Hello,

We sell tackle to surf anglers, and we want a waterproof fishing quadcopter under our own brand. It flies a baited line out past casting distance, drops it on command and comes back. It needs no camera. We expect to sell 6,000 a year.

It must lift 2.2 kg of bait, either as one load or as two that drop one after the other. A snagged line can jerk the load at three times its weight, about 65 N. Without bait it should hover for 27 minutes. It also has to survive a 3 g landing on hard sand with the full bait still on.

It lives in salt water. We want IP67, and if it comes down in the sea it must float until someone fetches it. At dusk the pilot must be able to tell nose from tail.

It has to take our existing six-cell pack: 153.6 x 82.4 x 48.3 mm, 716 g, 23.1 V, 4.2 Ah, with a blade socket in one small end. Customers change it on the beach, without tools.

With the propellers off, it goes into a case of 420 x 420 x 230 mm inside. Ready to fly with the pack, it should weigh no more than 2.75 kg. The baited rig lies under it at take-off, so leave at least 60 mm clear beneath the middle.

We aim for a factory cost of 480 dollars, without battery and transmitter. Our contract maker is a plastics moulder with a small turning and milling shop, and assembles by hand. It has no composite lay-up and no robot for dispensing sealant.

Please tell us how you would build it.

Regards,
Product manager, surf fishing

**Design reasoning**

## What the load and the pack fix

I budget 2.29 kg ready to fly. With bait that is 4.49 kg, or 44 N, so each of four rotors carries 11 N. A 3 g landing puts 4.49 x 9.81 x 3 / 4 = 33 N on each foot. The pack holds 23.1 x 4.2 = 97 Wh, so 27 minutes allows 215 W.

## Rotor area inside a 420 mm case

Four 305 mm propellers sweep 0.292 m². Ideal hover power at 2.29 kg is about 126 W, so motors and blades together need 59% efficiency. The motors stand 318 mm apart on their pods, and the hull measures 372 mm over its pods.

| Choice | Taken | Alternative | Why it loses |
|---|---|---|---|
| Rotors | four of 305 mm | four of 254 mm | power rises by 305/254 to 258 W: 22 of the budgeted 27 minutes |
| | | four of 356 mm | pods move out to 423 mm, too wide for the case |
| | | six that fit the case | about 184 mm each: 20 of the budgeted 27 minutes at best |
| Hull | two ABS shells | cast aluminium, same walls | about 0.7 kg more, so 3.0 kg |
| Battery access | rear hatch | lid over the pack | at least 472 mm of seal against about 280, and it takes the deck from the satellite receiver |
| Motors | open, running wet | sealed housings | four rubbing shaft seals, and heat shut in |
| Release | sliding pin | hook on the servo | the jerk acts on the servo: 65 N x 19.8 mm = 1.3 N m, near stall |
| Propellers | moulded filled nylon | carbon lay-up | the maker has none, and the labour works against the cost aim |

The motors lean 5° fore and aft toward the middle. That leaves about 5 mm between front and rear blade tips.

## Thrust from a motor that runs wet

At its peak a rotor turns at 9,000 rpm, lifts 17 N and needs 0.3 N m. At 450 rpm/V that takes 14 A. Loaded hover at the estimated 2.48 kg needs 0.3 x 11.5 / 17 = 0.20 N m, against 0.22 rated, so the windings' heat has to be measured. The drive is direct. Four motors at peak draw 56 A; the battery plug takes 60 A, the pack gives 84 A, and each controller is rated at 40 A.

The shaft slides through two 684 bearings. A clip under the lower one takes thrust, rounded up to 17.5 N, and spring preload: 17.5 + 9 = 26.5 N. Ten slots in the base and ten in the bell let water and air through.

The hub screws onto an M6 stud, right-handed on anticlockwise rotors and left-handed on the others, so drag tightens it.

## Keeping the sea out

The shells meet at one seam. A silicone cord 1.8 mm high is squeezed to 1.4, or 22%. A moulded cord needs no dispensing robot, and the hull can be reopened. Gussets on the screw bosses land on the lower shell, so the screws can't crush it. There are 39 screws, 16 of which also hold the light domes.

Under each motor lies a closed rubber disc. The screws clamp the motor through metal sleeves to a backing plate, so no plastic creeps in the clamp.

The barometer needs outside pressure. It breathes through a 20 mm hole in the top cover, under a waterproof membrane.

The hatch presses a soft EPDM loop on the tunnel's mouth. A latch draws it shut over a ramp, and a turn button locks the latch.

## Two drops from one servo

A 2.5 mm stainless pin closes two slots in a fork. Withdrawn 19.5 mm, it opens one and then the other. The fork carries the bait, and the servo only overcomes friction. At a coefficient of 0.3 on line and fork, a 65 N jerk makes 0.3 x 2 x 65 = 39 N, or 0.77 N m on the 19.8 mm arm. The arm pulls 4 to 7 mm below the pin and tilts it, which I estimate raises this to 1 N m; the servo stalls at 1.5. The steady bait takes about 0.33, against 0.5 rated. Shut, the pin bends across a 4.7 mm slot at 65 x 4.7 / 4 / 1.53 = 50 MPa. Half withdrawn it is a cantilever, at 65 x 4.7 / 1.53 = 200 MPa at most. Annealed 316 yields near 205, so the wire must be cold-drawn.

## Legs for sand

The lowest point of the release hangs 67 mm above the ground. Each leg is a 7 x 1 mm aluminium tube. The foot stands 58.5 mm out from the socket's mouth, so 33 x 58.5 / 24.9 = 78 MPa, against about 276 at yield. Skids join the feet in pairs.

## What each family is made of

| Pieces | Material | Process | What it asks of the shape |
|---|---|---|---|
| Shells, covers, cap, tray, partition | ABS | moulded | draft; slides for the tunnel and ports |
| Hatch, latch, lock, hubs, propellers, leg sockets, release frame and arm | PA6-GF30 | moulded | ribs instead of bulk |
| Light domes; feet | PC; TPU | moulded | polished tool; a slide for the skid's bore |
| Hull gasket; hatch and motor seals | silicone; EPDM, NBR | pressed | closed loops or discs |
| Pads, port gaskets | foam, silicone | die-cut | flat |
| Motor base, bell, adapter | aluminium 6061-T6 | turned, milled, anodised | seats on one axis |
| Rotor ring | stainless 430, for its magnetism | turned, epoxy coated | plain sleeve |
| Motor shaft | stainless 316 | headed, turned, ground | one head |
| Legs, skids | aluminium 6061-T6 | sawn tube | straight |
| Heat spreaders, backing plates | aluminium 5052-H32 | stamped | one gauge each |
| Release pin | stainless 316 | bent wire | one diameter |
| Hub nuts | stainless 316 | turned, tapped | same outside for both hands |
| Power, flight and light boards | FR4 | reflowed, varnished | flat |

At 6,000 a year the moulds should pay back. One hub mould serves both hands, because only the nut inside changes. Bought parts include the wound stators, magnets, bearings, controllers, radio, satellite receiver, waterproof servo and fasteners.

## Wires

Supply, phase and light leads run inside the arms. Only the servo's lead is outside, and it plugs into a sealed socket in the belly. Servo and lights have a 6 V converter of their own, so a wet accessory can't stop the flight board on its 5 V. Each pod has red and green lights, and the tail shows the opposite colour to the nose.

## Building and repairing it

Motors are built first and screwed onto the upper shell. Power board, controllers and tray go into the lower shell. Then come gasket, seam screws and domes, and after them the bay under the deck, the hatch, the release, the legs and the propellers.

Battery, propellers, legs and release come off from outside. The flight board lies under a cover with six screws. A motor can only be changed by opening the seam, which is the price of having its screws inside.

## Check against the brief

| Target | Verdict |
|---|---|
| 2.2 kg of bait | met by calculation: 68 N of lift for 46 N at the estimated mass, a margin of 1.5 that leaves little for gusts. Before release, flights in gusts with the full bait have to set a wind limit for the manual. The flight board should warn the pilot over the receiver's telemetry when a motor's throttle stays above 90% for a second, which isn't in the model yet; steady hover with the bait takes about √(46 / 68) = 82% of peak speed. Dropping the bait where nobody is below then raises the margin to 68 / (2.48 x 9.81) = 2.8 |
| Two separate drops | to be tested: the pin clears the second slot by 0.5 mm, and by only 0.3 after the play of the arm's peg, which one degree of the servo uses up, so the arm has to swing further |
| 65 N jerk | the shut pin and the servo hold; opening under the jerk, the frame and its inserts to be tested |
| 27 minutes | missed on the present estimate: the pieces add up to about 2.48 kg, not 2.29, which leaves 24 minutes at the very most. At 0.3 N m for 17 N the shafts alone take about 242 W, so expect about 20 minutes after losses in motors and controllers, with no reserve. Would you take that on your present pack, or offer a new one of the same size and weight with 97 x 27 / 20 = 131 Wh, plus a reserve for landing, if cells that dense still give 56 A? |
| 3 g landing | leg tube holds on four feet (81 MPa at 2.48 kg) and on one skid (162); one foot taking it all would yield (323), so work out its share or thicken the tube; sockets and feet to be tested |
| IP67, salt water | to be tested; the bearings' stainless 420 pits in sea water, so prescribe a rinse or fit ceramic ones |
| Floats | to be tested: about 1.8 l of air, 0.6 l of pack and 0.4 l of shell should carry 2.48 kg; a rig over 0.3 kg in water pulls it under, so ditching must open the release by itself, still to be designed |
| Pack fits, no tools | met at nominal size: the passage is 83.0 x 49.0 mm, and latch and lock work by hand. What tolerance and swelling do your packs have? |
| Case 420 x 420 x 230 mm | met: 372 x 372 x 202 |
| 2.75 kg | met by calculation: 2.29 budgeted, 2.48 estimated; weigh the first build |
| 60 mm beneath | met: 67 mm |
| Nose from tail | crossed colours, if the flight board keeps the nose on one of them; visibility at distance to be tested |
| Past casting distance and back | not shown: 4.2 Ah at 30 A with bait last 8 minutes at most; measure speed in wind and radio range |
| 480 dollars | not costed: quotes are needed, moulds included; moulded propellers and release, plain tube legs and the shared hub mould serve it |
| Maker's limits | met: no lay-up, no dispensed sealant; stampings, rubber and boards need outside suppliers |

The weakest seal is the hatch's. Its squeeze is 29% with a rigid door, but soaked nylon gives, and I estimate as little as 13%. If it leaks when soaked, the hatch needs deeper ribs. Nylon blades reach an estimated 26 MPa at 9,000 rpm and need a fatigue test. The controllers may run 32 to 47 K above the air in a long loaded hover; their rating has to cover that on a hot beach. The model printed below still has the present 97 Wh pack.

design.py (build123d, millimetres) builds the pieces and their assembly, and ends with product, the parts list, where each made piece names the folder of its shop programs. Its other words: bodies: what moves as one, the first standing still; joins: how the copies of a body hold; joints: a tree, each at 0 in the pose drawn; after: joints that move first; holds_by: the pair that keeps a setting, or hand, or load; stops: copies that meet at the end of a range; loops: pins that close a linkage; cables: drawn only; order: each copy with the way it comes from, and how far; show: about six seconds of the product at work; comes_out: pulls right out; along: threaded on before the wire is fixed; carries: the load of its use; yearly: how many are made in a year; spec: the ratings, loads, sizes and flows of such a product; drives: what moves each axis; tools: tool points with their payload; balances: it walks, flies, swims or balances. Part 1 of 3:

FILE: design.py
"""The nose points to -y."""
import cmath
import math
from bisect import bisect
from functools import cache
from itertools import accumulate

from build123d import *


# ---------------------------------------------------------------- sizes
# Hull. Heights count from the seam between the two shells.
SEAM = 126
POD_XY, POD_R, POD_JOIN = 159, 27, 118
POD_S = POD_XY * math.sqrt(2)
ARM_END = 240
ARMS = (225, 315, 45, 135)  # front right, front left, rear left, rear right
SIDE_RIM = ((78, 0), (81, 22), (88, 41), (109, 75), (129, 99.5), (147, 119), (157, 128))
NOSE_RIM = ((0, 83.5), (23, 86), (44, 93.5), (73, 110), (99, 129.5), (119, 147), (128, 157))
FLANGE, WALL, DRAFT = 3, 2.2, 0.75
DECK_R, DECK_Z, BELLY_Z = 54.5, 60, 19.7
# Rows along an arm: distance from the centre, height of the ridge, fullness of the section
BACK = ((0, 63, 3.3), (55, 60.3, 3.2), (70, 56, 3), (100, 45, 2.7), (135, 35.8, 2.5), (170, 28.8, 2.4), (200, 26.3, 2.4), (ARM_END, 26, 2.4))
BELLY = ((0, 20.3, 4), (55, 19.9, 4), (100, 19, 3.8), (135, 17, 3.8), (170, 14, 4), (200, 13, 4), (ARM_END, 13, 4))
POD_BLEND, POD_WALL_R, POD_TAPER = 6, 24.3, 3.8
SEAT_Z, SEAT_WALL = 29.7, 3.4
SEAT_D, SEAT_DEPTH, SEAL_WEB, SEAL_H, SEAL_BEAD, SEAL_TIGHT = 36, 1.6, 0.85, 1.55, 1.2, 0.4
LIMITER, BACKING_W, BACKING_T, BACKING_R, BACKING_NOTCH = (5, 3.2), 27, 1.5, 2.5, 9
CANT = 5  # the motors lean fore and aft, toward the middle
GROOVE, TONGUE, CORD = (2, 4.2), (2.3, 3.9), (2.45, 3.75)  # from the rim inward
GROOVE_DEPTH, TONGUE_H, CORD_H = 1.9, 0.5, 1.8
SCREW_INSET, SCREW_SEAT = 7.5, -3.9
SIDE_SCREWS = ((20, 17), (62, 16), (106, 12))  # along the rim from the waist, depth of the cored hole
NOSE_SCREWS = ((54, 16), (101, 12))
TAIL_SCREW, TAIL_BOSS_Z, TAIL_SEAT, TOWER_D, TOWER_Z = (16.4, 88.3), -6.7, -8.9, 9.4, -19  # under the tunnel's sill
DOME_SCREWS = ((0, 19.5, 17), (-32.5, 12.4, 9))  # along the arm from the pod's centre, across, depth of the cored hole
PILOT, CLEAR, HEAD_ROOM, BOSS = 1.75, 2.6, 4.8, 5.2  # for 2.2 thread-forming screws
M3_CLEAR = 3.4
BULKHEAD_S = 178

# Deck, top cover and cap
CAP_R, CAP_TOP, CAP_EDGE, CAP_FOOT, CAP_WALL, CAP_BRIM = 53.5, 75.5, 61, 59.1, 1.8, 2
CAP_BALL = (CAP_R ** 2 + (CAP_TOP - CAP_EDGE) ** 2) / (2 * (CAP_TOP - CAP_EDGE))
VENTS, VENT_R, VENT_ANGLE = 8, (28, 46.5), 23
COVER_Z, COVER_T, COVER_TOP, COVER_R, OPENING_R = 58.8, 1.8, 68.8, 51.7, 43.5
COVER_SCREWS, COVER_SCREW_R = 6, 48.4
PEGS, PEG_R, PEG_D, PEG_H, CAP_SOCKET, CAP_BUSH = 4, 19, 3.2, 3.2, 4.8, (5, 3, 3)
MEMBRANE_D, BREATHER_D = 29, 20  # standard adhesive vent, outside and inside its ring of glue
BUTTON_Y, BUTTON_Z = 35, 64.5
SPANNER_D = 14.5  # room for a box spanner of 10 on the button's nut
HEADROOM, LEDGE_R, PARTITION_Z, PARTITION_T, PARTITION_R, WAY_W = 51.8, OPENING_R - 2.5, 53.4, 1.6, OPENING_R - 0.25, 14

# Battery, tunnel, hatch and latch
BATTERY = (82.4, 153.6, 48.3)
BATTERY_Y, FLOOR_Z = -61, 2.8  # its front face and its underside
MOUTH_Y, TUNNEL_W, TUNNEL_H, TUNNEL_R, TUNNEL_WALL = 97, 45.3, 57.5, 5.5, 2.5
SLIDE_Y = 77  # the tunnel's floor lies behind this
DOOR_Y, DOOR_T, HATCH_LAP = 97.2, 3.8, 0.8
HATCH_GROOVE, HATCH_SEAL_H, HATCH_SEAL_W = 2.2, 3.4, 1.3
LIP_H, RIB_T, RIB_R, RIBS_X, RIBS_Z = 4, 1.3, 0.6, (10, 20, 30), (-17, -11, -5, 0, 5, 11, 17)  # inside the hatch, from the pad's middle
HINGE, KNUCKLE_R, KNUCKLE_W, STRAP_H, BAR_DEPTH, HINGE_X = (100, -5.5), 2.8, 10.6, (18, 30), 4.5, 22
HATCH_SWING, GUSSET_L = 200, 9.5  # the open hatch hangs straight down, and yields to a hand
LATCH_PIVOT, LATCH_EYE, LATCH_X, LATCH_Z, LATCH_TOP = (103.5, 54.5), 2.3, 23, 57.9, 63.6
LATCH_PLAN = ((20, 74.3), (21.5, 90), (29.5, 99), (29.5, 105.8))
LATCH_STEP, LATCH_SWING = (MOUTH_Y - 0.6, TUNNEL_H + HATCH_LAP + 0.3), 95
CATCH_Y, CATCH_H, CATCH_FACE, CATCH_LEAN, CATCH_TOP = 83.9, 3.8, 1.6, 0.21, (86, 87.4)
LOCK_Y, LOCK_Z, LOCK_R, LEDGE_Z = 69.5, 58.2, 4.3, 60.3
LOBE_R, LOBE_Z = 9, LEDGE_Z + 0.1 - LOCK_Z
PIN_D, LATCH_PIN_L, PIN_FREE, EYE_W, EYE_GAP = 2, 10, 2.15, 4.4, 0.3
HINGE_PIN_L = round(KNUCKLE_W + 2 * (EYE_GAP + EYE_W))
TRAY_SCREWS, PLUG_SCREWS, TRAY_T, TRAY_END = (47.5, 36), (15, -67.5), 2, SLIDE_Y - 0.5

# Service ports on both flanks
PORT_X, PORT_W, PORT_Z, PORT_H, PORT_PITCH, PORT_FLOOR = 77, 18, 24, 35, 23, 70
PORT_R, PORT_GAP, PORT_SEAT, PORT_PLATE, PORT_COVER = 3.5, 1.2, 1.4, 3, 7.5
GASKET_T, GASKET_WINDOW, GASKET_HOLE, PORT_BOSS = 1.5, (10, 13, 2), 4.6, 3.6

# Light domes
DOME_Z, DOME_R, DOME_H, LENS_R, LENS_H = -8.5, 23, 5.5, 17.6, 11.5
RAIL_L, RAIL_W, DOME_SEAT = 38, (7, 16.2), 3
DOME_RING, DOME_GROOVE = (29, 2), 1.55
LIGHT_D, LIGHT_T, LIGHT_PITCH, LIGHT_LEAD = 25, 1, 17, 8

# Motors. Heights count from the seat on the pod.
MOTOR_R, BASE_H, RING_Z, RING_EDGE, BELL_Z, BELL_TOP = 21.3, 7.5, 8.1, 0.2, 23.8, 30
SLOTS = 10
BASE_SLOT, BELL_SLOT = (9, 4, 4.2), (8.6, 3, 26.8)  # length, height, level
BASE_SLOT_R, BELL_SLOT_R = 18.2, 17  # where the slots' cutter stops
BASE_MOAT, BASE_FLOOR, BASE_PAD, SPIGOT_H, SPIGOT_D = (17, 20), BASE_SLOT[2] - BASE_SLOT[1] / 2, 6.7, 0.4, 35.6
BAYS, BAY_W, BAY_R, DRAIN_W, DRAIN_R = (90, 180, 270), 8, (13.5, 15.5), 3, (8.2, 11.5)  # between the screws; the radii are those of the round ends
BASE_TAPPED, BASE_DRILLED = 4.4, 5.3
MOTOR_PCD, LEAD_R, LEAD_D, PHASE_D, PHASE_R, PHASE_PIN, PHASE_TIP = 25, 12.7, 7.4, 2.6, 2.05, 2, -9
STATOR_D, STATOR_Z, STATOR_H, TEETH, POLES, TUBE_D, COLLAR_D = 35, 10.5, 10, 12, 14, 12, 17
SHAFT_D, BEARING_D, BEARING_W, BEARINGS_Z, LIP_D, CLIP_ROOM = 4, 9, 4, (4.7, 15.5), 7.3, 15.4
CLIP_D, CLIP_T, CLIP_GROOVE, SHAFT_END, BEARING_SEAT = 3.2, 0.6, 0.65, 2.8, BEARING_D - 0.01
SHAFT_HEAD, INNER_RING_D, SPRING_H = (6, 1.2), 5.6, 1.5
BALL_D, BALL_PCD = 1.3, (SHAFT_D + BEARING_D) / 2
JOURNAL_D = SHAFT_D - 0.01  # ground to 4 f6, a sliding fit in the bores of the 684 bearings
RING_BORE, BOND, BELL_MOAT, BELL_ROOF, BELL_PAD, HUB_D = 39.6, 0.05, (13, 18.2), 28.6, 25.3, 8
BELL_FOOT = BEARINGS_Z[1] + BEARING_W + SPRING_H
PILOT_H, ADAPTER_PCD, ADAPTER_HOLE = 1.3, 20, (2.7, 5.8)
RECESS_Z, HEAD_Z = BELL_TOP + PILOT_H + 0.2, BELL_TOP + PILOT_H - SHAFT_HEAD[1]

# Propellers and their hubs
HUB_R, HUB_Z, HUB_RIM, HUB_TOP, FLUTES, NOTCHES = 16.3, 33.5, 1.6, 47, 8, 36
STUD_D, STUD_PITCH, STUD_L, STUD_RELIEF, PLUNGER_R, PLUNGER_D = 6, 1, 10.5, (4.6, 3), 14.3, 2
NUT_D, NUT_L, NUT_GROOVE = 8, 11, (7.3, 4.5, 6.5)
THREAD_Z = HUB_Z + STUD_RELIEF[1]
ROOT_T, ROOT_W, ROOT_R, ROOT_SCREW, ROOT_BORE = 4, 15.2, 10.3, 6.8, 5
PLATE_R, PLATE_T, SKIRT_R, SKIRT_W = 11, 2.5, 9.8, 10
# Rows along a blade of 305 x 107: radius, leading edge, trailing edge, their heights, thickness
# For nylon, the neck is as thick as the root: 26 MPa at 9,000 rpm
BLADE = ((6, 7.2, -7.2, -1.6, -1.9, 3.4), (16, 7.2, -8, -1.4, -1.9, 4), (28, 8.5, -13, 0.6, -5.2, 4.1), (42, 9.3, -18.3, 1.8, -8.8, 3.6), (58, 9.8, -20, 2.1, -6.9, 2.9),
         (85, 9.5, -18, 2.1, -3.4, 2.2), (115, 8.8, -13.8, 2.2, -1.1, 1.8), (138, 7.2, -10, 2.2, 0.1, 1.5), (148, 4, -8.4, 1.9, 0.5, 1.3), (152.4, -1.5, -7.5, 1.4, 0.7, 1.2))
EDGE_T = 0.6
BLADE_ANGLES = (137, 44, 133, 44)
HANDS = (1, -1, 1, -1)  # 1 turns anticlockwise, seen from above

# Landing gear
LEG_EXIT, FOOT_AT, FOOT_R = (78.5, 73.2, 97), (130.5, 100), 8.5
LEG_D, SKID_D, LEG_WALL, LEG_IN_SOCKET, LEG_SHORT, SKID_OVER, FOOT_PIN = 7, 6, 1, 12, 6.5, 8.5, 9.5
FOOT_L, FOOT_BOSS, FOOT_BORE, SKID_BORE, FOOT_PIN_L = 26, (13.3, 21), LEG_D - 0.1, SKID_D + 0.1, 12
SOCKET_W, SOCKET_Z, SOCKET_SCREW, SOCKET_EAR, SOCKET_KEY = 12, -20.2, -14, 5.6, (-5.5, 10.6, 5.2)
SOCKET_TOP, SOCKET_BORE, LEG_PIN_HOLE = SOCKET_Z + SEAM - LEG_EXIT[2], LEG_D + 0.05, PIN_D + 0.05
LEG_WAY = Vector(*FOOT_AT, FOOT_R) - Vector(LEG_EXIT)
LEG_SPLAY = LEG_WAY.get_angle(Vector(0, 0, -1))
LEG_RAKE = 90 - LEG_WAY.get_angle(Vector(0, 1, 0))
LEG_L = round(LEG_WAY.length + LEG_IN_SOCKET - LEG_SHORT, 1)
SKID_L = 2 * (FOOT_AT[1] + SKID_OVER)

# Bait release. Heights count from the belly plate.
RELEASE_Z, RELEASE_T, RELEASE_X, RELEASE_Y = -20.5, 3, (-9, 1.5, 10.5), (-22.5, 52)
RELEASE_SCREWS, RELEASE_SINK = ((6, -14), (6, 42)), (0.2 - RELEASE_T, 6.9)
FORK_Y, FORK_Z, FORK_SLOTS, FORK_SLOT_W, GUIDE_Y = (-23, 0.6), (-29.5, -11.5), (-16.2, -6.2), 4.7, 12
SERVO, SERVO_Y, SERVO_Z, SERVO_SHAFT, SERVO_HOLES = (38.5, 40, 19.8), 24, -13.7, 34, (48, 10)  # standard servo case
SERVO_EYE, SERVO_POST, SERVO_PILOT = 4.2, 6, 2.4  # for 2.9 thread-forming screws
SPLINE_D, SPLINE_TEETH = 5.9, 25  # 25T servo spline
CRANK, CRANK_W, CRANK_SHUT, CRANK_SWING, CRANK_X = 19.8, 7.4, -27, 59, (0, 6, 10)
WIRE_D, WIRE_WAY, WIRE_POINT, WIRE_R, WIRE_AT, WIRE_TIP, YOKE_DROP, YOKE_RISE = 2.5, 2.7, 0.4, 2.95, (-1.5, -26.5), -22.8, 4.3, 5
PEG_Y = SERVO_SHAFT + CRANK * math.sin(math.radians(CRANK_SHUT))
PEG_Z = SERVO_Z - CRANK * math.cos(math.radians(CRANK_SHUT))
STROKE = SERVO_SHAFT + CRANK * math.sin(math.radians(CRANK_SHUT + CRANK_SWING)) - PEG_Y
WIRE_RUN = PEG_Y - 2 * WIRE_R - WIRE_TIP
WIRE_SINK = 4
OUTLET_AT, OUTLET_D, OUTLET_H, PLUG_D, PLUG_Z = (22, 40), 12, 9, 8, -5.8  # the servo's socket in the belly, and its plug

# Electronics
VOLTS = 23.1
POWER_BOARD, POWER_HOLES, POWER_Z, BOARD_T, BOARD_HOLE = (84, 62), (38, 50), -12.5, 1.6, 2.4
BATTERY_LEAD, DRIVE_PLUG, ARM_PLUG, SERVO_PLUG = (3.6, -29), (32, 29), (38.3, 13.5), 25.7
HARNESS = ("+5V", "GND", "SERVO", "VOLTS", "RED_ON", "GREEN_ON", "THROTTLE1", "THROTTLE2", "THROTTLE3", "THROTTLE4")
FLIGHT_PLUGS = {"harness": (-21.6, 0), "service": (-21.6, -11.2), "satellite": (-12.8, -13.6), "radio": (11.8, -13.6)}
FLIGHT_BOARD, FLIGHT_Y, FLIGHT_T, PAD_T, FLIGHT_PAD = (50, 34), 9, 1.2, 2, (44, 28)
GPS, GPS_AT, RECEIVER, RECEIVER_AT = (20, 20, 7), (0, -23), (18, 11, 4), (23, -16)
BUTTON_PLUG, BUTTON_PLUG_AT, ANTENNA, ANTENNA_AT = (5, 10, 4), (33, 14), (10, 12, 1), (15, -3)
ESC, ESC_S, ESC_Z, ESC_TILT, ESC_PITCH, ESC_POST, ESC_HOLE = (51, 16, 9), 148.5, -13, 4, 44, 3.75, 5.5
SPREADER, SPREADER_T, SPREADER_HOLE, THERMAL_PAD = (68, 19, 23), 1, 6, (34, 14, 1.5)
BATTERY_PAD, PAD_R, PAD_AT = (64, 12, 3), 3, (BATTERY_Y + BATTERY[1] + 2.2, FLOOR_Z + BATTERY[2] / 2)

CORNERS = ((-1, -1), (1, -1), (1, 1), (-1, 1))
LOW = (Align.CENTER, Align.CENTER, Align.MIN)


# ---------------------------------------------------------------- helpers
def polar(r, angle, z=0):
    return Vector(r * math.cos(math.radians(angle)), r * math.sin(math.radians(angle)), z)


def ring_of(r, count, start=45, z=0):
    return [Pos(polar(r, start + k * 360 / count, z)) for k in range(count)]


def shape(points, plane=Plane.XZ):
    """A face through points on a plane; on XZ they are radius and height."""
    return Face(Wire.make_polygon([plane.from_local_coords(p) for p in points]))


def level(z, down=False):
    return Plane((0, 0, z), (1, 0, 0), (0, 0, -1 if down else 1))


def peg(x, y, z0, z1, d, draft=DRAFT):
    """An upright boss or cored hole, d across at z0, that narrows toward z1."""
    plane, h = Plane((x, y, z0), (1, 0, 0), (0, 0, z1 - z0)), abs(z1 - z0)
    return Solid.make_cone(d / 2, d / 2 - h * math.tan(math.radians(draft)), h, plane) if draft else Solid.make_cylinder(d / 2, h, plane)


def cored(z0, z1):
    """The deep hole of a screw's boss, from its mouth at z0."""
    return peg(0, 0, z0, z1, PILOT + 0.1, 0.55)


def slab(x0, x1, y0, y1, z0, z1, r=0, draft=DRAFT):
    """A rib, pad or pocket, full size at z0, that narrows toward z1."""
    with BuildPart() as part:
        with BuildSketch(Plane(((x0 + x1) / 2, (y0 + y1) / 2, z0), (1, 0, 0), (0, 0, z1 - z0))):
            RectangleRounded(x1 - x0, y1 - y0, r) if r else Rectangle(x1 - x0, y1 - y0)
        extrude(amount=abs(z1 - z0), taper=draft)
    return part.solid()


def through(rows, x):
    """The rows' values at x, on a smooth curve that is level at both ends."""
    def slope(i, j):
        if i in (0, len(rows) - 1):
            return 0
        a, b, c = rows[i - 1:i + 2]
        return ((b[j] - a[j]) / (b[0] - a[0]) * (c[0] - b[0]) + (c[j] - b[j]) / (c[0] - b[0]) * (b[0] - a[0])) / (c[0] - a[0])
    k = min(max(bisect([r[0] for r in rows], x) - 1, 0), len(rows) - 2)
    a, b = rows[k:k + 2]
    h = b[0] - a[0]
    t = min((x - a[0]) / h, 1)
    return [(1 + 2 * t) * (1 - t) ** 2 * a[j] + t * (1 - t) ** 2 * h * slope(k, j) + t * t * (3 - 2 * t) * b[j] + t * t * (t - 1) * h * slope(k + 1, j) for j in range(1, len(a))]


def spline(points, ways):
    run = [0, *accumulate((b - a).length for a, b in zip(points, points[1:]))]
    return Edge.make_spline(points, ways, parameters=run, scale=False)


# ---------------------------------------------------------------- the hull's lines
@cache
def flank(side, inset):
    """The rim from the waist to the pod, moved inward: side 1 is the flank, -1 the nose."""
    join = 45 - side * POD_JOIN
    ways = [Vector(0, 1) if side > 0 else Vector(1, 0), polar(1, join + side * 90)]
    rim = spline([*map(Vector, SIDE_RIM if side > 0 else NOSE_RIM), polar(POD_S, 45) + polar(POD_R, join)], ways)
    return spline([rim @ (k / 16) + Vector(0, 0, side * inset).cross(rim % (k / 16)) for k in range(17)], ways)


@cache
def outline(inset, z=0):
    """The whole rim, moved inward, at height z."""
    def at(p, a, b):
        return Vector(a * p.X, b * p.Y, z)
    edges = []
    for side, halves in ((1, ((1, -1), (1, 1))), (1, ((-1, -1), (-1, 1))), (-1, ((-1, 1), (1, 1))), (-1, ((-1, -1), (1, -1)))):
        curve = flank(side, inset)
        points = [at(curve @ (k / 16), *halves[0]) for k in range(16, 0, -1)] + [at(curve @ (k / 16), *halves[1]) for k in range(17)]
        way = curve % 1
        edges.append(spline(points, [Vector(-halves[0][0] * way.X, -halves[0][1] * way.Y), Vector(halves[1][0] * way.X, halves[1][1] * way.Y)]))
    for a, b in CORNERS:
        edges.append(Edge.make_three_point_arc(*(at(p, a, b) for p in (flank(1, inset) @ 1, polar(POD_S + POD_R - inset, 45), flank(-1, inset) @ 1))))
    return Wire(edges)


def band(insets, z=0):
    return (Face(outline(insets[0], z)) - Face(outline(insets[1], z))).face()


@cache
def girth(side):
    """The wall's foot as rows of 2xy and x^2 - y^2, in which the four arms are one smooth body."""
    rows = [(2 * p.X * p.Y, abs(p.X ** 2 - p.Y ** 2)) for p in (flank(side, FLANGE) @ (k / 9) for k in range(9))]
    return rows + [(ARM_END ** 2, rows[-1][1] * 1.22)]


def skin(rows, deck, u, v):
    """A point on a quarter of the hull: u runs from flank (0) over the arm (1) to nose (2), v from the deck's edge (0) to the seam (1)."""
    def height(along, across):
        ridge, n = through([(r[0] ** 2, *r[1:]) for r in rows], along)
        arch = [(1 - (0.985 * out) ** n) ** (1 / n) for out in (min(math.hypot(across, (along / ARM_END ** 2) ** 8), 1), 1)]
        return ridge * (arch[0] - arch[1]) / (1 - arch[1])
    side, turn = (1 if u <= 1 else -1), (1 - abs(1 - u)) * math.pi / 2
    rim = ARM_END ** 2 * math.sin(turn) * math.hypot(math.sin(turn), 0.46) / math.hypot(1, 0.46)
    edge = DECK_R ** 2 * math.sin(turn)
    rim_across, edge_across = math.sqrt(max(1 - (rim / ARM_END ** 2) ** 16, 0)), DECK_R ** 2 * math.cos(turn) / through(girth(side), edge)[0]
    f = 1 - (1 - v) * (0.25 + 0.75 * math.cos(v * math.pi / 2))
    along, across = edge + (rim - edge) * f * (f + 0.6) / 1.6, edge_across + (rim_across - edge_across) * f
    plan = cmath.sqrt(complex(side * across * through(girth(side), along)[0], along))
    return Vector(plan.real, plan.imag, height(along, across) + (deck - height(edge, edge_across)) * (1 - f) ** 3)


def hull(rows, deck, wall=0, up=1, spans=16, rings=14):
    """Body and arms, lofted through rings from the deck to the seam; with wall, the room inside."""
    wires = []
    for k in range(rings + 1):
        quarter = []
        for i in range(2 * spans + 1):
            u, v = i / spans, k / rings
            p = skin(rows, deck, u, v)
            if wall:
                du = skin(rows, deck, min(u + 0.01, 2), v) - skin(rows, deck, max(u - 0.01, 0), v)
                dv = skin(rows, deck, u, min(v + 0.01, 1)) - skin(rows, deck, u, max(v - 0.01, 0))
                n = du.cross(dv).normalized() * wall
                p += Vector(n.X * (u < 2), n.Y * (u > 0), {0: -0.95 * wall, rings: 0}.get(k, n.Z))
            quarter.append(p)
        first, last = (8 * quarter[1].Y - quarter[2].Y) / 6, (8 * quarter[-2].X - quarter[-3].X) / 6
        edges = []
        for a, b in CORNERS:
            points, ways = [Vector(a * p.X, b * p.Y, up * p.Z) for p in quarter], [Vector(0, b * first), Vector(-a * last, 0)]
            if a * b < 0:
                points, ways = points[::-1], [-ways[1], -ways[0]]
            edges.append(Edge.make_spline(points, ways, parameters=list(range(len(points))), scale=False))
        wires.append(Wire(edges))
    return Solid.make_loft(wires)


def arm_place(angle, s=POD_S, z=0):
    """On an arm's centre line, x pointing outward."""
    return Location(polar(s, angle, z), (0, 0, angle))


def motor_place(k, z=0):
    """On a pod's slanted seat, x pointing inward."""
    a, b = CORNERS[k]
    return Pos(a * POD_XY, b * POD_XY, z + SEAT_Z) * Rot(b * CANT, 0, 0) * Rot(0, 0, ARMS[k] + 180)


def bed_place(angle, z=0):
    """On the slanted bed in an arm's floor, x pointing outward."""
    return arm_place(angle, ESC_S, ESC_Z + z) * Rot(0, -ESC_TILT, 0)


def socket_place(k, z=0):
    """Where a leg leaves its socket, x pointing outward under the leg."""
    a, b = CORNERS[k]
    return Pos(a * LEG_EXIT[0], b * LEG_EXIT[1], LEG_EXIT[2] - SEAM + z) * Rot(0, 0, math.degrees(math.atan2(b * LEG_WAY.Y, a * LEG_WAY.X)))


def port_place(side, z=0):
    """On a service port's face, z pointing outward and y up."""
    return Plane((side * PORT_X, 0, PORT_Z + z), (0, side, 0), (side, 0, 0)).location


@cache
def hull_screws():
    """Each screw of the seam: its place with x toward the rim, the depth of its cored hole, and whether it holds a dome too."""
    screws = [(Location((0, -NOSE_RIM[0][1] + SCREW_INSET, 0), (0, 0, -90)), SIDE_SCREWS[0][1], False)]
    for side, rows in ((1, SIDE_SCREWS), (-1, NOSE_SCREWS)):
        curve = flank(side, SCREW_INSET)
        for along, depth in rows:
            p, n = curve @ (along / curve.length), (curve % (along / curve.length)).cross(Vector(0, 0, side))
            screws += [(Location((a * p.X, b * p.Y, 0), (0, 0, math.degrees(math.atan2(b * n.Y, a * n.X)))), depth, False) for a, b in CORNERS]
    return screws + [(arm_place(angle) * Location((s, way * w, 0), (0, 0, way * 90)), depth, True) for angle in ARMS for s, w, depth in DOME_SCREWS for way in (1, -1)]


def eye(d, reach, z):
    """A round eye at a seam screw, with a neck of its width toward the rim."""
    return Face(Wire([Edge.make_three_point_arc((0, d / 2, z), (-d / 2, 0, z), (0, -d / 2, z)), *Wire.make_polygon([(0, -d / 2, z), (reach, -d / 2, z), (reach, d / 2, z), (0, d / 2, z)], close=False).edges()]))


def tunnel_corners(inset):
    return (inset - TUNNEL_W, inset), (TUNNEL_W - inset, inset), (TUNNEL_W - 1 - inset, TUNNEL_H - inset), (inset + 1 - TUNNEL_W, TUNNEL_H - inset)


def tunnel_section(inset, y):
    """The battery tunnel's outline at y, moved inward. Its lower corners are nearly square."""
    with BuildSketch(Plane.XZ.offset(-y)) as sketch:
        Polygon(*tunnel_corners(inset), align=None)
        fillet(sketch.vertices().group_by(Axis.Y)[-1], TUNNEL_R - inset)
    return sketch.sketch.face()


def tunnel_room(y0):
    """The battery's way from y0 to the mouth; it widens toward the mouth."""
    return Solid.make_loft([tunnel_section(TUNNEL_WALL + (MOUTH_Y - y) / 100, y).outer_wire() for y in (y0, MOUTH_Y)], ruled=True)


def port_cuts():
    """On a service port's face: its pocket with a screw boss in each end, the cable's hole and the screws' holes."""
    depth = PORT_FLOOR - PORT_X
    with BuildPart() as pocket:
        add(slab(2.5 - PORT_W / 2, PORT_W / 2 - 2.5, 2.5 - PORT_H / 2, PORT_H / 2 - 2.5, 0, depth, 1.2, 1))
        add([slab(-PORT_BOSS, PORT_BOSS, *sorted((way * (PORT_PITCH / 2 - PORT_BOSS), way * PORT_H)), 0, depth, PORT_BOSS - 0.1, -1) for way in (1, -1)], mode=Mode.SUBTRACT)
    return [pocket.solid(), peg(0, 0, depth + 1, depth - 3, 5, 0), *(peg(0, way * PORT_PITCH / 2, 0, depth, PILOT, 0) for way in (1, -1))]


def seat_holes(k):
    """The upright holes in a motor's seat, for four limiters and the phases' pins: x, y, z and diameter."""
    depth = -(SEAT_DEPTH + SEAT_WALL) / 2
    spots = [(polar(MOTOR_PCD / 2, 45 + 90 * i, depth), LIMITER[0] + 0.6) for i in range(4)] + [(polar(LEAD_R, 0, depth), LEAD_D)]
    return [(*(motor_place(k) * Pos(p)).position, d) for p, d in spots]


def floor_posts(k):
    """Posts on a quarter of the lower shell's floor, for tray and power board: place of the top, depth of the cored hole."""
    a, b = CORNERS[k]
    return [(Pos(a * TRAY_SCREWS[0], b * TRAY_SCREWS[1], FLOOR_Z - TRAY_T), 15), (Pos(a * POWER_HOLES[0] / 2, b * POWER_HOLES[1] / 2, POWER_Z), 5.8)]


def controller_posts(angle):
    """The tops of the two posts that carry a speed controller."""
    return [bed_place(angle) * Pos(way * ESC_PITCH / 2, 0, ESC_POST) for way in (-1, 1)]


def controller_bed():
    """The flat on which a heat spreader lies against the arm's wall, with its posts"""
    with BuildPart() as part:
        add([peg(top.position.X, top.position.Y, top.position.Z + 1, -24, BOSS - 0.4, -DRAFT) for top in controller_posts(45)])
        split(bisect_by=Plane(bed_place(45)).offset(ESC_POST), keep=Keep.BOTTOM)
        add(bed_place(45) * slab(-SPREADER[0] / 2, SPREADER[0] / 2, -ESC[1] / 2, ESC[1] / 2, 0, -6, 2, -ESC_TILT - 1))
    return part.solid()


def tail_screws():
    return [Pos(way * TAIL_SCREW[0], TAIL_SCREW[1]) for way in (1, -1)]


def tail_towers():
    """Each takes a boss of the tunnel's sill and its screw, outside the gasket, and is the open hatch's stop; a web braces it on the bilge"""
    back = Vector(0, 1, 0).rotate(Axis.X, -HATCH_SWING)
    with BuildPart() as part:
        with Locations(*tail_screws()):
            add([peg(0, 0, 0, TOWER_Z, TOWER_D), slab(-1.2, 1.2, -24, 0, -GROOVE_DEPTH - 0.1, TOWER_Z + 2)])
        split(bisect_by=Plane(Vector(0, *HINGE) + back * KNUCKLE_R, z_dir=back))
        add(hull(BELLY, BELLY_Z, WALL * 0.7, -1), mode=Mode.SUBTRACT)
    return part.solids()


def cable_way():
    """The gap in the partition's collar, on both flanks."""
    return slab(-OPENING_R - 6, OPENING_R + 6, -WAY_W / 2, WAY_W / 2, HEADROOM - 1, COVER_Z - 2, draft=2)


def dome_step(z, back=0):
    """All that lies under the level z at an arm's end, where the dome sits."""
    return arm_place(45) * slab(-RAIL_L - 0.3 - back, 50, -40, 40, z, z - 20, draft=-3)


def keel():
    """The flat rib under an arm, from the leg's socket to the dome."""
    rows = ((108, 20), (POD_S - RAIL_L + 2, 14))
    return Rot(0, 0, 45) * Solid.make_loft([shape([(-7.5, 2.6 - depth), (-5.5, -depth), (5.5, -depth), (7.5, 2.6 - depth)], Plane.YZ.offset(s)).outer_wire() for s, depth in rows], ruled=True)


def quarter(z0=-50):
    """Both shells are drawn as their rear left quarter, and mirrored."""
    return slab(0, 250, 0, 250, z0, 100, draft=0)


def all_round(part):
    half = part.fuse(part.mirror(Plane.YZ), glue=True)
    return half.fuse(half.mirror(Plane.XZ), glue=True)


def quarter_screws():
    return [screw for screw in hull_screws() if screw[0].position.X > 0 and screw[0].position.Y > 0]


def hull_top(wall):
    """Back, arm and pod of a quarter of the upper shell; with wall, the room under them."""
    with BuildPart() as part:
        add([hull(BACK, DECK_Z, wall), peg(POD_XY, POD_XY, 0, 44, 2 * (POD_WALL_R - wall), POD_TAPER)])
        add(quarter(1 if wall else FLANGE), mode=Mode.INTERSECT)
        fillet([e for e in part.edges().filter_by(GeomType.BSPLINE) if 10 < (e @ 0.5).Z < 35 and (e @ 0.5).length > POD_S - 40], POD_BLEND + wall)
        add(motor_place(2) * peg(0, 0, -SEAT_WALL if wall else 0, 30, 57, -8), mode=Mode.SUBTRACT)
        if wall:
            extrude(part.faces().filter_by(Plane.XY).sort_by(Axis.Z)[0], 1, (0, 0, -1))
        else:
            fillet(part.faces().filter_by(GeomType.PLANE).sort_by_distance((POD_XY, POD_XY, SEAT_Z))[0].edges(), 0.8)
    return part.solid()


# ---------------------------------------------------------------- hull
@cache
def make_upper_shell(drilled=True):
    # Each screw's boss has a gusset that lands on the lower shell, so that the screw can't crush the gasket
    boss = Solid.extrude_taper(eye(BOSS, SCREW_INSET - 2, 0), (0, 0, 58), -0.55) + slab(-3.9, 0, -1, 1, 0, 58, draft=-0.55)
    cover_spots = [tuple(polar(COVER_SCREW_R, 30 + k * 360 / COVER_SCREWS))[:2] for k in range(COVER_SCREWS)]
    with BuildPart() as room:
        add(hull_top(WALL))
        add(peg(0, 0, COVER_Z - 2, 70, 2 * DECK_R + 2, -30), mode=Mode.SUBTRACT)
        # Collar for the partition, with a cable way on each side
        add(peg(0, 0, HEADROOM, COVER_Z, 2 * OPENING_R + 4.4, -3) - cable_way(), mode=Mode.SUBTRACT)
        add([peg(x, y, HEADROOM, COVER_Z, 5.8, -DRAFT) for x, y in cover_spots[:2]], mode=Mode.SUBTRACT)
        # Screw bosses, the port's box, and a bulkhead across the arm, under which the leads pass
        add([*(place * boss for place, _, _ in quarter_screws()), slab(PORT_FLOOR - 2, PORT_X + 5, 0.5 - PORT_W / 2, PORT_W / 2 - 0.5, PORT_Z - PORT_H / 2 + 0.5, 55, draft=-DRAFT),
             arm_place(45, BULKHEAD_S) * slab(-0.6, 0.6, -25, 25, 13, 40, draft=-0.55)], mode=Mode.SUBTRACT)
    with BuildPart() as corner:
        add(Solid.make_loft([outline(0), outline(0.1, 3.3), outline(5.6, 9.5)], ruled=True))
        extrude(band(TONGUE), TONGUE_H, (0, 0, -1))
        with BuildSketch(Plane.YZ) as port:
            Polygon((-PORT_W / 2 - 0.4, 1), (PORT_W / 2 + 0.4, 1), (PORT_W / 2, PORT_Z + PORT_H / 2), (-PORT_W / 2, PORT_Z + PORT_H / 2), align=None)
            fillet(port.vertices().group_by(Axis.Y)[-1], PORT_R)
        extrude(amount=PORT_X)
        add(quarter(), mode=Mode.INTERSECT)
        add(hull_top(0))
        add(room.part, mode=Mode.SUBTRACT)
        add([place * peg(0, 0, 0, -TONGUE_H, BOSS - 0.4, 0) for place, _, _ in quarter_screws()])
        # Deck: recess for the cap, rebate for the cover's O-ring, opening, ledge for the partition
        revolve(shape([(0, HEADROOM - 1), (LEDGE_R, HEADROOM - 1), (LEDGE_R, PARTITION_Z), (OPENING_R - 0.1, PARTITION_Z), (OPENING_R, COVER_Z - 1.15), (OPENING_R + 1.9, COVER_Z - 1.15),
                       (OPENING_R + 1.9, COVER_Z), (CAP_R + 0.3, COVER_Z), (CAP_R + 0.3, DECK_Z + 1), (0, DECK_Z + 1)]), Axis.Z, mode=Mode.SUBTRACT)
        # Recess for the motor's seal
        add(motor_place(2) * peg(0, 0, -SEAT_DEPTH, 1, SEAT_D, -8), mode=Mode.SUBTRACT)
        add([*(place * cored(-TONGUE_H, depth) for place, depth, _ in quarter_screws()), *(peg(x, y, z + 3, z - 3, d, 0) for x, y, z, d in seat_holes(2)),
             *(port_place(1) * cut for cut in port_cuts())], mode=Mode.SUBTRACT)
    mid_wall = hull(BACK, DECK_Z, WALL / 2)
    lugs = [way * x for way in (1, -1) for x in (HINGE_X + EYE_W / 2, HINGE_X + 1.5 * EYE_W - HINGE_PIN_L)]
    with BuildPart() as gussets:
        add([slab(x - 1.2, x + 1.2, MOUTH_Y - GUSSET_L, MOUTH_Y - 1, 0, HINGE[1] - KNUCKLE_R) for x in lugs])
        split(bisect_by=Plane((0, MOUTH_Y - GUSSET_L, -1), z_dir=(0, 1, 1)))
    with BuildPart() as tunnel:
        extrude(tunnel_section(0, MOUTH_Y), MOUTH_Y - 46, (0, -1, 0))
        add(mid_wall, mode=Mode.SUBTRACT)
        # Boss for the lock, and the catch; on its ramp the latch draws the hatch 1.1 onto its seal
        extrude(shape([(CATCH_Y, TUNNEL_H), (CATCH_TOP[1] + 0.4, TUNNEL_H), *((y, TUNNEL_H + CATCH_H) for y in CATCH_TOP[::-1]), (CATCH_Y + CATCH_LEAN * CATCH_FACE, TUNNEL_H + CATCH_FACE)], Plane.YZ), 16, both=True)
        add(peg(0, LOCK_Y, TUNNEL_H - 1, LOCK_Z, 7))
        # Stiffening bar under the mouth, and a hinge lug with a gusset on each side of both knuckles
        extrude(shape([(MOUTH_Y, 0), (MOUTH_Y - 2.3, 0), (MOUTH_Y - 2.1, -BAR_DEPTH), (MOUTH_Y, -BAR_DEPTH)], Plane.YZ), TUNNEL_W - 2, both=True)
        with BuildSketch(*(Plane.YZ.offset(x - EYE_W / 2) for x in lugs)):
            with Locations(HINGE):
                Circle(KNUCKLE_R)
                Polygon((0, KNUCKLE_R), (MOUTH_Y - 2 - HINGE[0], KNUCKLE_R), (MOUTH_Y - 1.7 - HINGE[0], -KNUCKLE_R), (0, -KNUCKLE_R), align=None)
        extrude(amount=EYE_W)
        add([gussets.part, *(place * peg(0, 0, 0, TAIL_BOSS_Z, BOSS) for place in tail_screws())])
        if drilled:
            add(pin_way(HINGE, PIN_FREE), mode=Mode.SUBTRACT)
    nose, nose_depth, _ = hull_screws()[0]
    with BuildPart() as part:
        add(all_round(corner.solid()))
        add([tunnel.part, (nose * boss & mid_wall) + nose * peg(0, 0, 0, -TONGUE_H, BOSS - 0.4, 0)])
        add(tunnel_room(DECK_R), mode=Mode.SUBTRACT)
        add(peg(0, LOCK_Y, HEADROOM, TUNNEL_H - 1, 6.4, -DRAFT))
        add([nose * cored(-TONGUE_H, nose_depth), *(place * cored(TAIL_BOSS_Z, TUNNEL_WALL / 2) for place in tail_screws()),
             *(peg(x, y, z, z - 5, 3, 0) for x, y, z in [(0, LOCK_Y, LOCK_Z), *((x, y, COVER_Z) for x, y in cover_spots)])], mode=Mode.SUBTRACT)
    return part.solid()


def pin_way(at, d):
    """The hole for a pair of hinge pins, across the hatch."""
    return Solid.make_cylinder(d / 2, 2 * TUNNEL_W, Plane((-TUNNEL_W, *at), z_dir=(1, 0, 0)))


def seam_cuts(screws):
    """In the lower shell, at each screw: room for the gasket's eye, the hole, and the well for its head unless a dome lies there."""
    with BuildPart() as plain:
        extrude(eye(BOSS + 0.6, SCREW_INSET - FLANGE, 0), GROOVE_DEPTH, (0, 0, -1))
        add(peg(0, 0, 0, DOME_Z, CLEAR, 0))
    well = plain.solid() + peg(0, 0, SCREW_SEAT, -24, HEAD_ROOM, -0.55)
    return [place * (plain.solid() if dome else well) for place, _, dome in screws]


@cache
def make_lower_shell(drilled=True):
    key_x, key_d, key_h = SOCKET_KEY
    socket, socket_z = socket_place(2), SOCKET_TOP
    boss = Solid.extrude_taper(eye(HEAD_ROOM + 3.2, SCREW_INSET - 2, 0).rotate(Axis.X, 180), (0, 0, -22), -DRAFT)
    with BuildPart() as room:
        add([hull(BELLY, BELLY_Z, WALL, -1), peg(POD_XY, POD_XY, 0, -12, 2 * (POD_WALL_R - WALL - 0.3), 7)])
        add(quarter(), mode=Mode.INTERSECT)
        add(dome_step(DOME_Z + 2, 2), mode=Mode.SUBTRACT)
        # Screw bosses, posts, and bosses over the blind holes for light board and leg socket
        add([*(place * boss for place, _, _ in quarter_screws()), *(place * peg(0, 0, 0, -24, BOSS - 0.4, -DRAFT) for place, _ in floor_posts(2)), controller_bed(),
             *(arm_place(45) * peg(0, way * LIGHT_PITCH / 2, DOME_Z + 7.6, DOME_Z, BOSS - 0.4, -DRAFT) for way in (1, -1)),
             *(socket * peg(x, 0, socket_z + key_h + 2.4, socket_z - 1, d, -DRAFT) for x, d in ((key_x, key_d + 4.4), (SOCKET_SCREW, 7.8)))], mode=Mode.SUBTRACT)
    with BuildPart() as corner:
        add([hull(BELLY, BELLY_Z, 0, -1), peg(0, 0, -BELLY_Z + 0.5, RELEASE_Z, 2 * DECK_R - 1, 30)])
        add(quarter(), mode=Mode.INTERSECT)
        add(Solid.make_loft([outline(0.4), outline(0.5, -1.7), outline(4.8, -6)], ruled=True) & quarter())
        add([peg(POD_XY, POD_XY, 0, -12, 2 * POD_WALL_R + 0.6, 10), keel(), socket * slab(SOCKET_SCREW - 6, 8, -8, 8, socket_z + 3, socket_z, 7, 15)])
        add([dome_step(DOME_Z), room.part], mode=Mode.SUBTRACT)
        add(floor_posts(2)[0][0] * peg(0, 0, 0, -FLOOR_Z + TRAY_T, BOSS - 0.4, -DRAFT))
        extrude(band(GROOVE), GROOVE_DEPTH, (0, 0, -1), mode=Mode.SUBTRACT)
        add([*seam_cuts(quarter_screws()), *(place * cored(0, -depth) for place, depth in floor_posts(2)),
             arm_place(45) * peg(-LIGHT_LEAD, 0, DOME_Z, DOME_Z + 2, 7, 0), *(arm_place(45) * peg(0, way * LIGHT_PITCH / 2, DOME_Z, DOME_Z + 6.2, PILOT, 0) for way in (1, -1)),
             socket * peg(key_x, 0, socket_z, socket_z + key_h + 0.3, key_d + 0.2), socket * peg(SOCKET_SCREW, 0, socket_z, socket_z + 6, 4, 0)], mode=Mode.SUBTRACT)
        if drilled:
            add([top * peg(0, 0, 0, -ESC_HOLE, PILOT, 0) for top in controller_posts(45)], mode=Mode.SUBTRACT)
    with BuildPart() as nose:
        add(hull_screws()[0][0] * boss)
        add(hull(BELLY, BELLY_Z, WALL * 0.7, -1), mode=Mode.INTERSECT)
    with BuildPart() as part:
        add(all_round(corner.solid()))
        add([nose.part, *tail_towers(), *(peg(x, y, RELEASE_Z + 7.4, RELEASE_Z + 1.5, 7.6, -DRAFT) for x, y in RELEASE_SCREWS)])
        add([*seam_cuts(hull_screws()[:1]), *(peg(x, y, RELEASE_Z, RELEASE_Z + 6, 4, 0) for x, y in RELEASE_SCREWS), peg(*OUTLET_AT, RELEASE_Z, RELEASE_Z + 4, OUTLET_D + 0.2, 0)], mode=Mode.SUBTRACT)
        with Locations(*tail_screws()):
            add(peg(0, 0, 0, TAIL_BOSS_Z, BOSS + 0.3).fuse(peg(0, 0, TAIL_BOSS_Z, TAIL_SEAT, CLEAR, 0), peg(0, 0, TAIL_SEAT, TOWER_Z, HEAD_ROOM, -0.55)), mode=Mode.SUBTRACT)
    return part.solid()


@cache
def make_hull_gasket():
    """One cord round the seam, with an eye that seals each screw; 40 Shore A, squeezed from 1.8 to 1.4"""
    with BuildPart() as part:
        extrude(band(CORD), CORD_H, (0, 0, 1))
        extrude([place * eye(BOSS - 0.4, SCREW_INSET - FLANGE - 0.1, 0) for place, _, _ in hull_screws()], CORD_H, (0, 0, 1))
        add([place * peg(0, 0, 0, CORD_H, CLEAR - 0.2, 0) for place, _, _ in hull_screws()], mode=Mode.SUBTRACT)
    return part.solid()


# ---------------------------------------------------------------- deck
@cache
def make_top_cover():
    """Seals the deck's opening over the flight controller's bay; the barometer breathes through the hole in its crown."""
    flange = COVER_Z + COVER_T
    with BuildPart() as room:
        revolve(shape([(0, COVER_Z - 3), (OPENING_R - 1.6, COVER_Z - 3), (OPENING_R - 1.9, flange + 0.6), (23.7, COVER_TOP - 1.7), (0, COVER_TOP - 1.7)]), Axis.Z)
        add(peg(0, BUTTON_Y, BUTTON_Z - 1.7, COVER_TOP, SPANNER_D + 1.5, -2), mode=Mode.SUBTRACT)
        add(peg(0, BUTTON_Y, COVER_Z - 3, BUTTON_Z - 1.7, SPANNER_D + 0.2))
    with BuildPart() as part:
        revolve(shape([(0, COVER_Z - 2), (OPENING_R - 0.15, COVER_Z - 2), (OPENING_R - 0.1, COVER_Z), (COVER_R, COVER_Z), (COVER_R, flange), (OPENING_R + 0.1, flange), (OPENING_R - 0.3, flange + 1.7), (24, COVER_TOP), (0, COVER_TOP)]), Axis.Z)
        add(peg(0, BUTTON_Y, flange, BUTTON_Z, SPANNER_D + 3.6, 12))
        add(peg(0, BUTTON_Y, BUTTON_Z, COVER_TOP + 1, 12.4, -3), mode=Mode.SUBTRACT)
        add(room.part, mode=Mode.SUBTRACT)
        with BuildSketch(level(BUTTON_Z - 2)):
            with Locations((0, BUTTON_Y)):
                Circle(4.1)
            Circle(BREATHER_D / 2)
        extrude(amount=10, mode=Mode.SUBTRACT)
        with Locations(level(flange)), PolarLocations(COVER_SCREW_R, COVER_SCREWS, 30):
            CounterSinkHole(1.15, 2.3, counter_sink_angle=90)
        with Locations(level(COVER_TOP)), PolarLocations(PEG_R, PEGS, 45):
            Cylinder(PEG_D / 2, PEG_H, align=LOW)
        chamfer(part.edges().group_by(Axis.Z)[-1], 0.3)
    return part.solid()

@cache
def make_vent_cap():
    flat = COVER_Z + COVER_T + 0.2
    flat_r = math.sqrt((CAP_BALL - CAP_WALL) ** 2 - (flat - CAP_TOP + CAP_BALL) ** 2)
    brim = (CAP_R - CAP_BRIM, CAP_TOP - CAP_BALL + math.sqrt(CAP_BALL ** 2 - (CAP_R - CAP_BRIM) ** 2))
    with BuildPart() as part:
        with BuildSketch(Plane.XZ):
            with BuildLine():
                RadiusArc((0, CAP_TOP), brim, CAP_BALL)
                Polyline(brim, (CAP_R - 0.5, brim[1]), (CAP_R, CAP_EDGE), (CAP_R, CAP_FOOT), (COVER_R + 0.3, CAP_FOOT), (COVER_R + 0.3, flat), (flat_r, flat))
                RadiusArc((0, CAP_TOP - CAP_WALL), (flat_r, flat), CAP_BALL - CAP_WALL)
                Line((0, CAP_TOP - CAP_WALL), (0, CAP_TOP))
            make_face()
        revolve(axis=Axis.Z)
        add(vent_windows(), mode=Mode.SUBTRACT)
        # Each socket squeezes a silicone bush on one of the cover's pegs by a fifth
        with PolarLocations(PEG_R, PEGS, 45):
            add(peg(0, 0, COVER_TOP, COVER_TOP + PEG_H + 0.8, CAP_SOCKET + 2.6, -DRAFT))
            add([peg(0, 0, COVER_TOP, COVER_TOP + PEG_H + 0.2, CAP_SOCKET, 0), peg(0, 0, COVER_TOP, COVER_TOP + 0.5, CAP_SOCKET + 0.6, 30)], mode=Mode.SUBTRACT)
    return part.solid()


def vent_windows():
    """The cap's windows, and the round one over the power button."""
    with BuildPart() as part:
        with BuildSketch(level(COVER_Z)) as sketch:
            Circle(VENT_R[1])
            Circle(VENT_R[0], mode=Mode.SUBTRACT)
            with PolarLocations(0, VENTS):
                Polygon((0, 0), *(tuple(polar(60, way * (180 / VENTS - VENT_ANGLE / 2)))[:2] for way in (-1, 1)), align=None, mode=Mode.SUBTRACT)
            with Locations((0, BUTTON_Y)):
                Circle(10.8, mode=Mode.SUBTRACT)
            fillet(sketch.vertices(), 0.8)
            with Locations((0, BUTTON_Y)):
                Circle(8.7)
        extrude(amount=CAP_TOP - COVER_Z)
    return part.solids()


@cache
def make_partition():
    """The floor of the flight controller's bay, over the battery, with a fence round each unit"""
    with BuildPart() as part:
        with BuildSketch():
            Circle(PARTITION_R)
            with Locations((OPENING_R, 0), (-OPENING_R, 0)):
                RectangleRounded(22, WAY_W - 1, 3, mode=Mode.SUBTRACT)
        extrude(amount=PARTITION_T)
        with BuildSketch(level(PARTITION_T)):
            for at, size in ((GPS_AT, GPS), (RECEIVER_AT, RECEIVER), (BUTTON_PLUG_AT, BUTTON_PLUG), ((0, FLIGHT_Y), FLIGHT_PAD)):
                with Locations(at):
                    RectangleRounded(size[0] + 2.6, size[1] + 2.6, 1.3)
                    Rectangle(size[0] + 0.4, size[1] + 0.4, mode=Mode.SUBTRACT)
        extrude(amount=1)
    return part.solid()


def pad(size, r=PAD_R):
    with BuildPart() as part:
        with BuildSketch():
            RectangleRounded(*size[:2], r)
        extrude(amount=size[2])
    return part.solid()


@cache
def make_damping_pad():
    return pad((*FLIGHT_PAD, PAD_T))


# ---------------------------------------------------------------- battery bay
@cache
def make_battery_tray():
    """Guides the battery onto its plug, and its closed floor keeps drips off the power board; z = 0 is the face on which the battery slides"""
    half = BATTERY[0] / 2 + 0.3
    with BuildPart() as part:
        add(slab(-half - 2.2, half + 2.2, BATTERY_Y - 2.5, TRAY_END, -TRAY_T, 20, 2))
        add(slab(-half, half, BATTERY_Y - 0.3, TRAY_END + 5, 0, 21, draft=-DRAFT), mode=Mode.SUBTRACT)
        add(slab(-12, 12, BATTERY_Y - 5, BATTERY_Y, 0, 21, draft=-3), mode=Mode.SUBTRACT)
        with BuildSketch(level(-TRAY_T)):
            with Locations((0, PLUG_SCREWS[1] + 1)):
                RectangleRounded(2 * PLUG_SCREWS[0] + 9, 10, 3)
            with Locations((0, -TRAY_SCREWS[1]), (0, TRAY_SCREWS[1])):
                SlotCenterToCenter(2 * TRAY_SCREWS[0], 9)
        extrude(amount=TRAY_T)
        add([peg(way * PLUG_SCREWS[0], PLUG_SCREWS[1], -TRAY_T, -6, BOSS) for way in (1, -1)])
        add([peg(way * PLUG_SCREWS[0], PLUG_SCREWS[1], 0, -5.2, PILOT, 0) for way in (1, -1)], mode=Mode.SUBTRACT)
        with BuildSketch():
            with GridLocations(2 * TRAY_SCREWS[0], 2 * TRAY_SCREWS[1], 2, 2):
                Circle(CLEAR / 2)
            with Locations((0, PLUG_SCREWS[1] - 2)):
                RectangleRounded(17, 12, 2)
        extrude(amount=-TRAY_T, mode=Mode.SUBTRACT)
    return part.solid()


def door_band(outer, inner, y):
    return (tunnel_section(outer, y) - tunnel_section(inner, y)).face()


@cache
def hatch_pockets():
    """The rooms between the hatch's ribs, from the lip's edge inward"""
    with BuildPart() as part:
        with BuildSketch() as plan:
            Polygon(*tunnel_corners(TUNNEL_WALL + 2), align=None)
            with Locations(*((0, PAD_AT[1] + z) for z in RIBS_Z)):
                Rectangle(2 * TUNNEL_W, RIB_T, mode=Mode.SUBTRACT)
            with Locations(*((way * x, 0) for x in RIBS_X for way in (1, -1))):
                Rectangle(RIB_T, 2 * TUNNEL_H, mode=Mode.SUBTRACT)
            fillet(plan.vertices(), RIB_R + 0.2)
        extrude(amount=LIP_H + DOOR_T - WALL, taper=1)
        fillet(part.edges().group_by(Axis.Z)[-1], RIB_R)
    return part.part


@cache
def make_hatch(drilled=True):
    back = DOOR_Y + DOOR_T
    with BuildPart() as part:
        extrude(tunnel_section(-HATCH_LAP, DOOR_Y), DOOR_T, (0, 1, 0))
        chamfer(part.faces().sort_by(Axis.Y)[-1].edges(), 0.6)
        extrude(door_band(0.15, TUNNEL_WALL - 0.15, DOOR_Y), HATCH_GROOVE, (0, 1, 0), mode=Mode.SUBTRACT)
        extrude(tunnel_section(TUNNEL_WALL + 0.5, DOOR_Y), LIP_H, (0, -1, 0), taper=1)
        # A grid of ribs from lip to lip holds the door's sides on the seal; the battery's pad lies in a recess, on three of them
        add(Plane((0, DOOR_Y - LIP_H, 0), x_dir=(-1, 0, 0), z_dir=(0, 1, 0)) * hatch_pockets(), mode=Mode.SUBTRACT)
        with BuildSketch(Plane.XZ.offset(-PAD_AT[0])), Locations((0, PAD_AT[1])):
            Rectangle(BATTERY_PAD[0] + 1, BATTERY_PAD[1] + 1)
        extrude(amount=LIP_H, taper=-2, mode=Mode.SUBTRACT)
        # Knuckles, with a strap that bridges the seal's groove and lands on a tower of the lower shell
        with BuildSketch(Plane.YZ.offset(HINGE_X - EYE_GAP - KNUCKLE_W), Plane.YZ.offset(EYE_GAP - HINGE_X)):
            with Locations(HINGE):
                Circle(KNUCKLE_R)
                Polygon((-KNUCKLE_R, 0), (KNUCKLE_R, 0), (KNUCKLE_R, STRAP_H[0]), (back - HINGE[0], STRAP_H[1]), (0, STRAP_H[1]), (0, 5.4), (-KNUCKLE_R, 5.4), align=None)
        extrude(amount=KNUCKLE_W)
        with BuildSketch(Plane.YZ.offset(LATCH_X - EYE_GAP - EYE_W), Plane.YZ.offset(EYE_GAP - LATCH_X)):
            with Locations(LATCH_PIVOT):
                Circle(LATCH_EYE)
                Rectangle(LATCH_PIVOT[0] - back + 1, 2 * LATCH_EYE, align=(Align.MAX, Align.CENTER))
        extrude(amount=EYE_W)
        if drilled:
            add([pin_way(HINGE, PIN_D), pin_way(LATCH_PIVOT, PIN_FREE)], mode=Mode.SUBTRACT)
    return part.solid()


@cache
def make_hatch_seal():
    """30 Shore A; the shut hatch squeezes it from 3.4 to 2.4, less what the door and its pins give"""
    with BuildPart() as part:
        extrude(door_band((TUNNEL_WALL - HATCH_SEAL_W) / 2, (TUNNEL_WALL + HATCH_SEAL_W) / 2, 0), HATCH_SEAL_H, (0, -1, 0))
    return part.solid()


@cache
def make_battery_pad():
    return pad(BATTERY_PAD)  # the shut hatch squeezes it to 2.2


@cache
def make_latch(drilled=True):
    with BuildPart() as part:
        with BuildSketch(level(LATCH_Z)) as plan:
            Polygon(*LATCH_PLAN, *((-x, y) for x, y in LATCH_PLAN[::-1]), align=None)
            fillet(plan.vertices(), 2)
        extrude(amount=LATCH_TOP - LATCH_Z, taper=1)
        fillet(part.faces().sort_by(Axis.Z)[-1].edges(), 1.2)
        add(slab(-40, 40, LATCH_STEP[0], 110, LATCH_Z, LATCH_STEP[1], draft=0), mode=Mode.SUBTRACT)
        # Hollow underneath, behind the tooth that hooks over the catch
        pocket = [(CATCH_Y + 0.05, LATCH_Z), (CATCH_Y + 0.05 + (LATCH_TOP - 2 - LATCH_Z) * CATCH_LEAN, LATCH_TOP - 2), (LATCH_PLAN[-1][1] - 2.3, LATCH_TOP - 2), (LATCH_PLAN[-1][1] - 2.1, LATCH_Z)]
        extrude(shape(pocket, Plane.YZ), 18.5, both=True, mode=Mode.SUBTRACT)
        add([slab(*sorted((way * 11, way * 18)), LATCH_PLAN[0][1] + 2, CATCH_Y - 2, LATCH_Z, LATCH_TOP - 2, 1, 2) for way in (1, -1)], mode=Mode.SUBTRACT)
        add([Solid.extrude_taper(shape([(way * 20.3, 92), (way * 26.5, 99.5), (way * 20.3, 99.5)][::way], level(LATCH_Z)), (0, 0, 3.7), 2) for way in (1, -1)], mode=Mode.SUBTRACT)
        add(slab(-9.5, 9.5, LOCK_Y + LOBE_R + 2, CATCH_Y - 2, LATCH_Z, LATCH_TOP - 2, 0.5, 2), mode=Mode.SUBTRACT)
        add(peg(0, LOCK_Y, LEDGE_Z, LATCH_TOP + 1, 2 * LOBE_R + 1, -2), mode=Mode.SUBTRACT)
        # Eyes; their square corner stops the open latch on the hatch
        with BuildSketch(Plane.YZ.offset(LATCH_X), Plane.YZ.offset(-LATCH_X - EYE_W)):
            with Locations(LATCH_PIVOT):
                Circle(LATCH_EYE)
                Polygon((-LATCH_EYE, 0), (0, -LATCH_EYE), (LATCH_EYE - 0.1, -LATCH_EYE), (LATCH_EYE - 0.05, 4.5), (-LATCH_EYE, 4.5), align=None)
        extrude(amount=EYE_W)
        if drilled:
            add(pin_way(LATCH_PIVOT, PIN_D), mode=Mode.SUBTRACT)
    return part.solid()


@cache
def make_lock():
    """A turn button whose lobe lies over the latch's ledge."""
    top = LATCH_TOP - 0.2 - LOCK_Z
    with BuildPart() as part:
        Cylinder(LOCK_R, LOBE_Z, align=LOW)
        with BuildSketch(level(LOBE_Z)) as plan:
            Circle(LOBE_R)
            Polygon((-LOCK_R, 0), (LOCK_R, 0), (LOBE_R - 1, LOBE_R), (1 - LOBE_R, LOBE_R), align=None, mode=Mode.INTERSECT)
            fillet(plan.vertices().group_by(Axis.Y)[-1], 1.5)
            Circle(LOCK_R)
        extrude(amount=top - LOBE_Z)
        with Locations(level(top)):
            CounterBoreHole(1.6, 2.75, top - LOBE_Z)
    return part.solid()


# ---------------------------------------------------------------- service ports
def port_lid(height):
    """Its screws clamp through two collars, which set the gasket's squeeze."""
    with BuildPart() as part:
        with BuildSketch():
            RectangleRounded(PORT_W, PORT_H, PORT_R)
        extrude(amount=height, taper=1)
        fillet(part.faces().sort_by(Axis.Z)[-1].edges(), 0.8)
        with GridLocations(0, PORT_PITCH, 1, 2):
            add(peg(0, 0, 0, -PORT_GAP, GASKET_HOLE - 0.1, 1))
            add(peg(0, 0, PORT_SEAT, height + 1, HEAD_ROOM, -1), mode=Mode.SUBTRACT)
            Hole(CLEAR / 2)
    return part.solid()


@cache
def make_port_plate():
    with BuildPart() as part:
        add(port_lid(PORT_PLATE))
        add(slab(-4, 4, -6.5, 6.5, 0, 1, 2), mode=Mode.SUBTRACT)
    return part.solid()


@cache
def make_antenna_cover():
    with BuildPart() as part:
        add(port_lid(PORT_COVER))
        add(slab(-6, 6, -7, 7, 0, PORT_COVER - 1.8, 2, 1), mode=Mode.SUBTRACT)
        add([slab(*sorted((a * 4.2, a * 6.8)), *sorted((b * 8.6, b * 14.8)), 0, PORT_COVER - 1.8, 1, 1) for a, b in CORNERS], mode=Mode.SUBTRACT)
    return part.solid()


@cache
def make_port_gasket():
    with BuildPart() as part:
        with BuildSketch():
            RectangleRounded(PORT_W, PORT_H, PORT_R)
            RectangleRounded(*GASKET_WINDOW, mode=Mode.SUBTRACT)
            with GridLocations(0, PORT_PITCH, 1, 2):
                Circle(GASKET_HOLE / 2, mode=Mode.SUBTRACT)
        extrude(amount=GASKET_T)
    return part.solid()
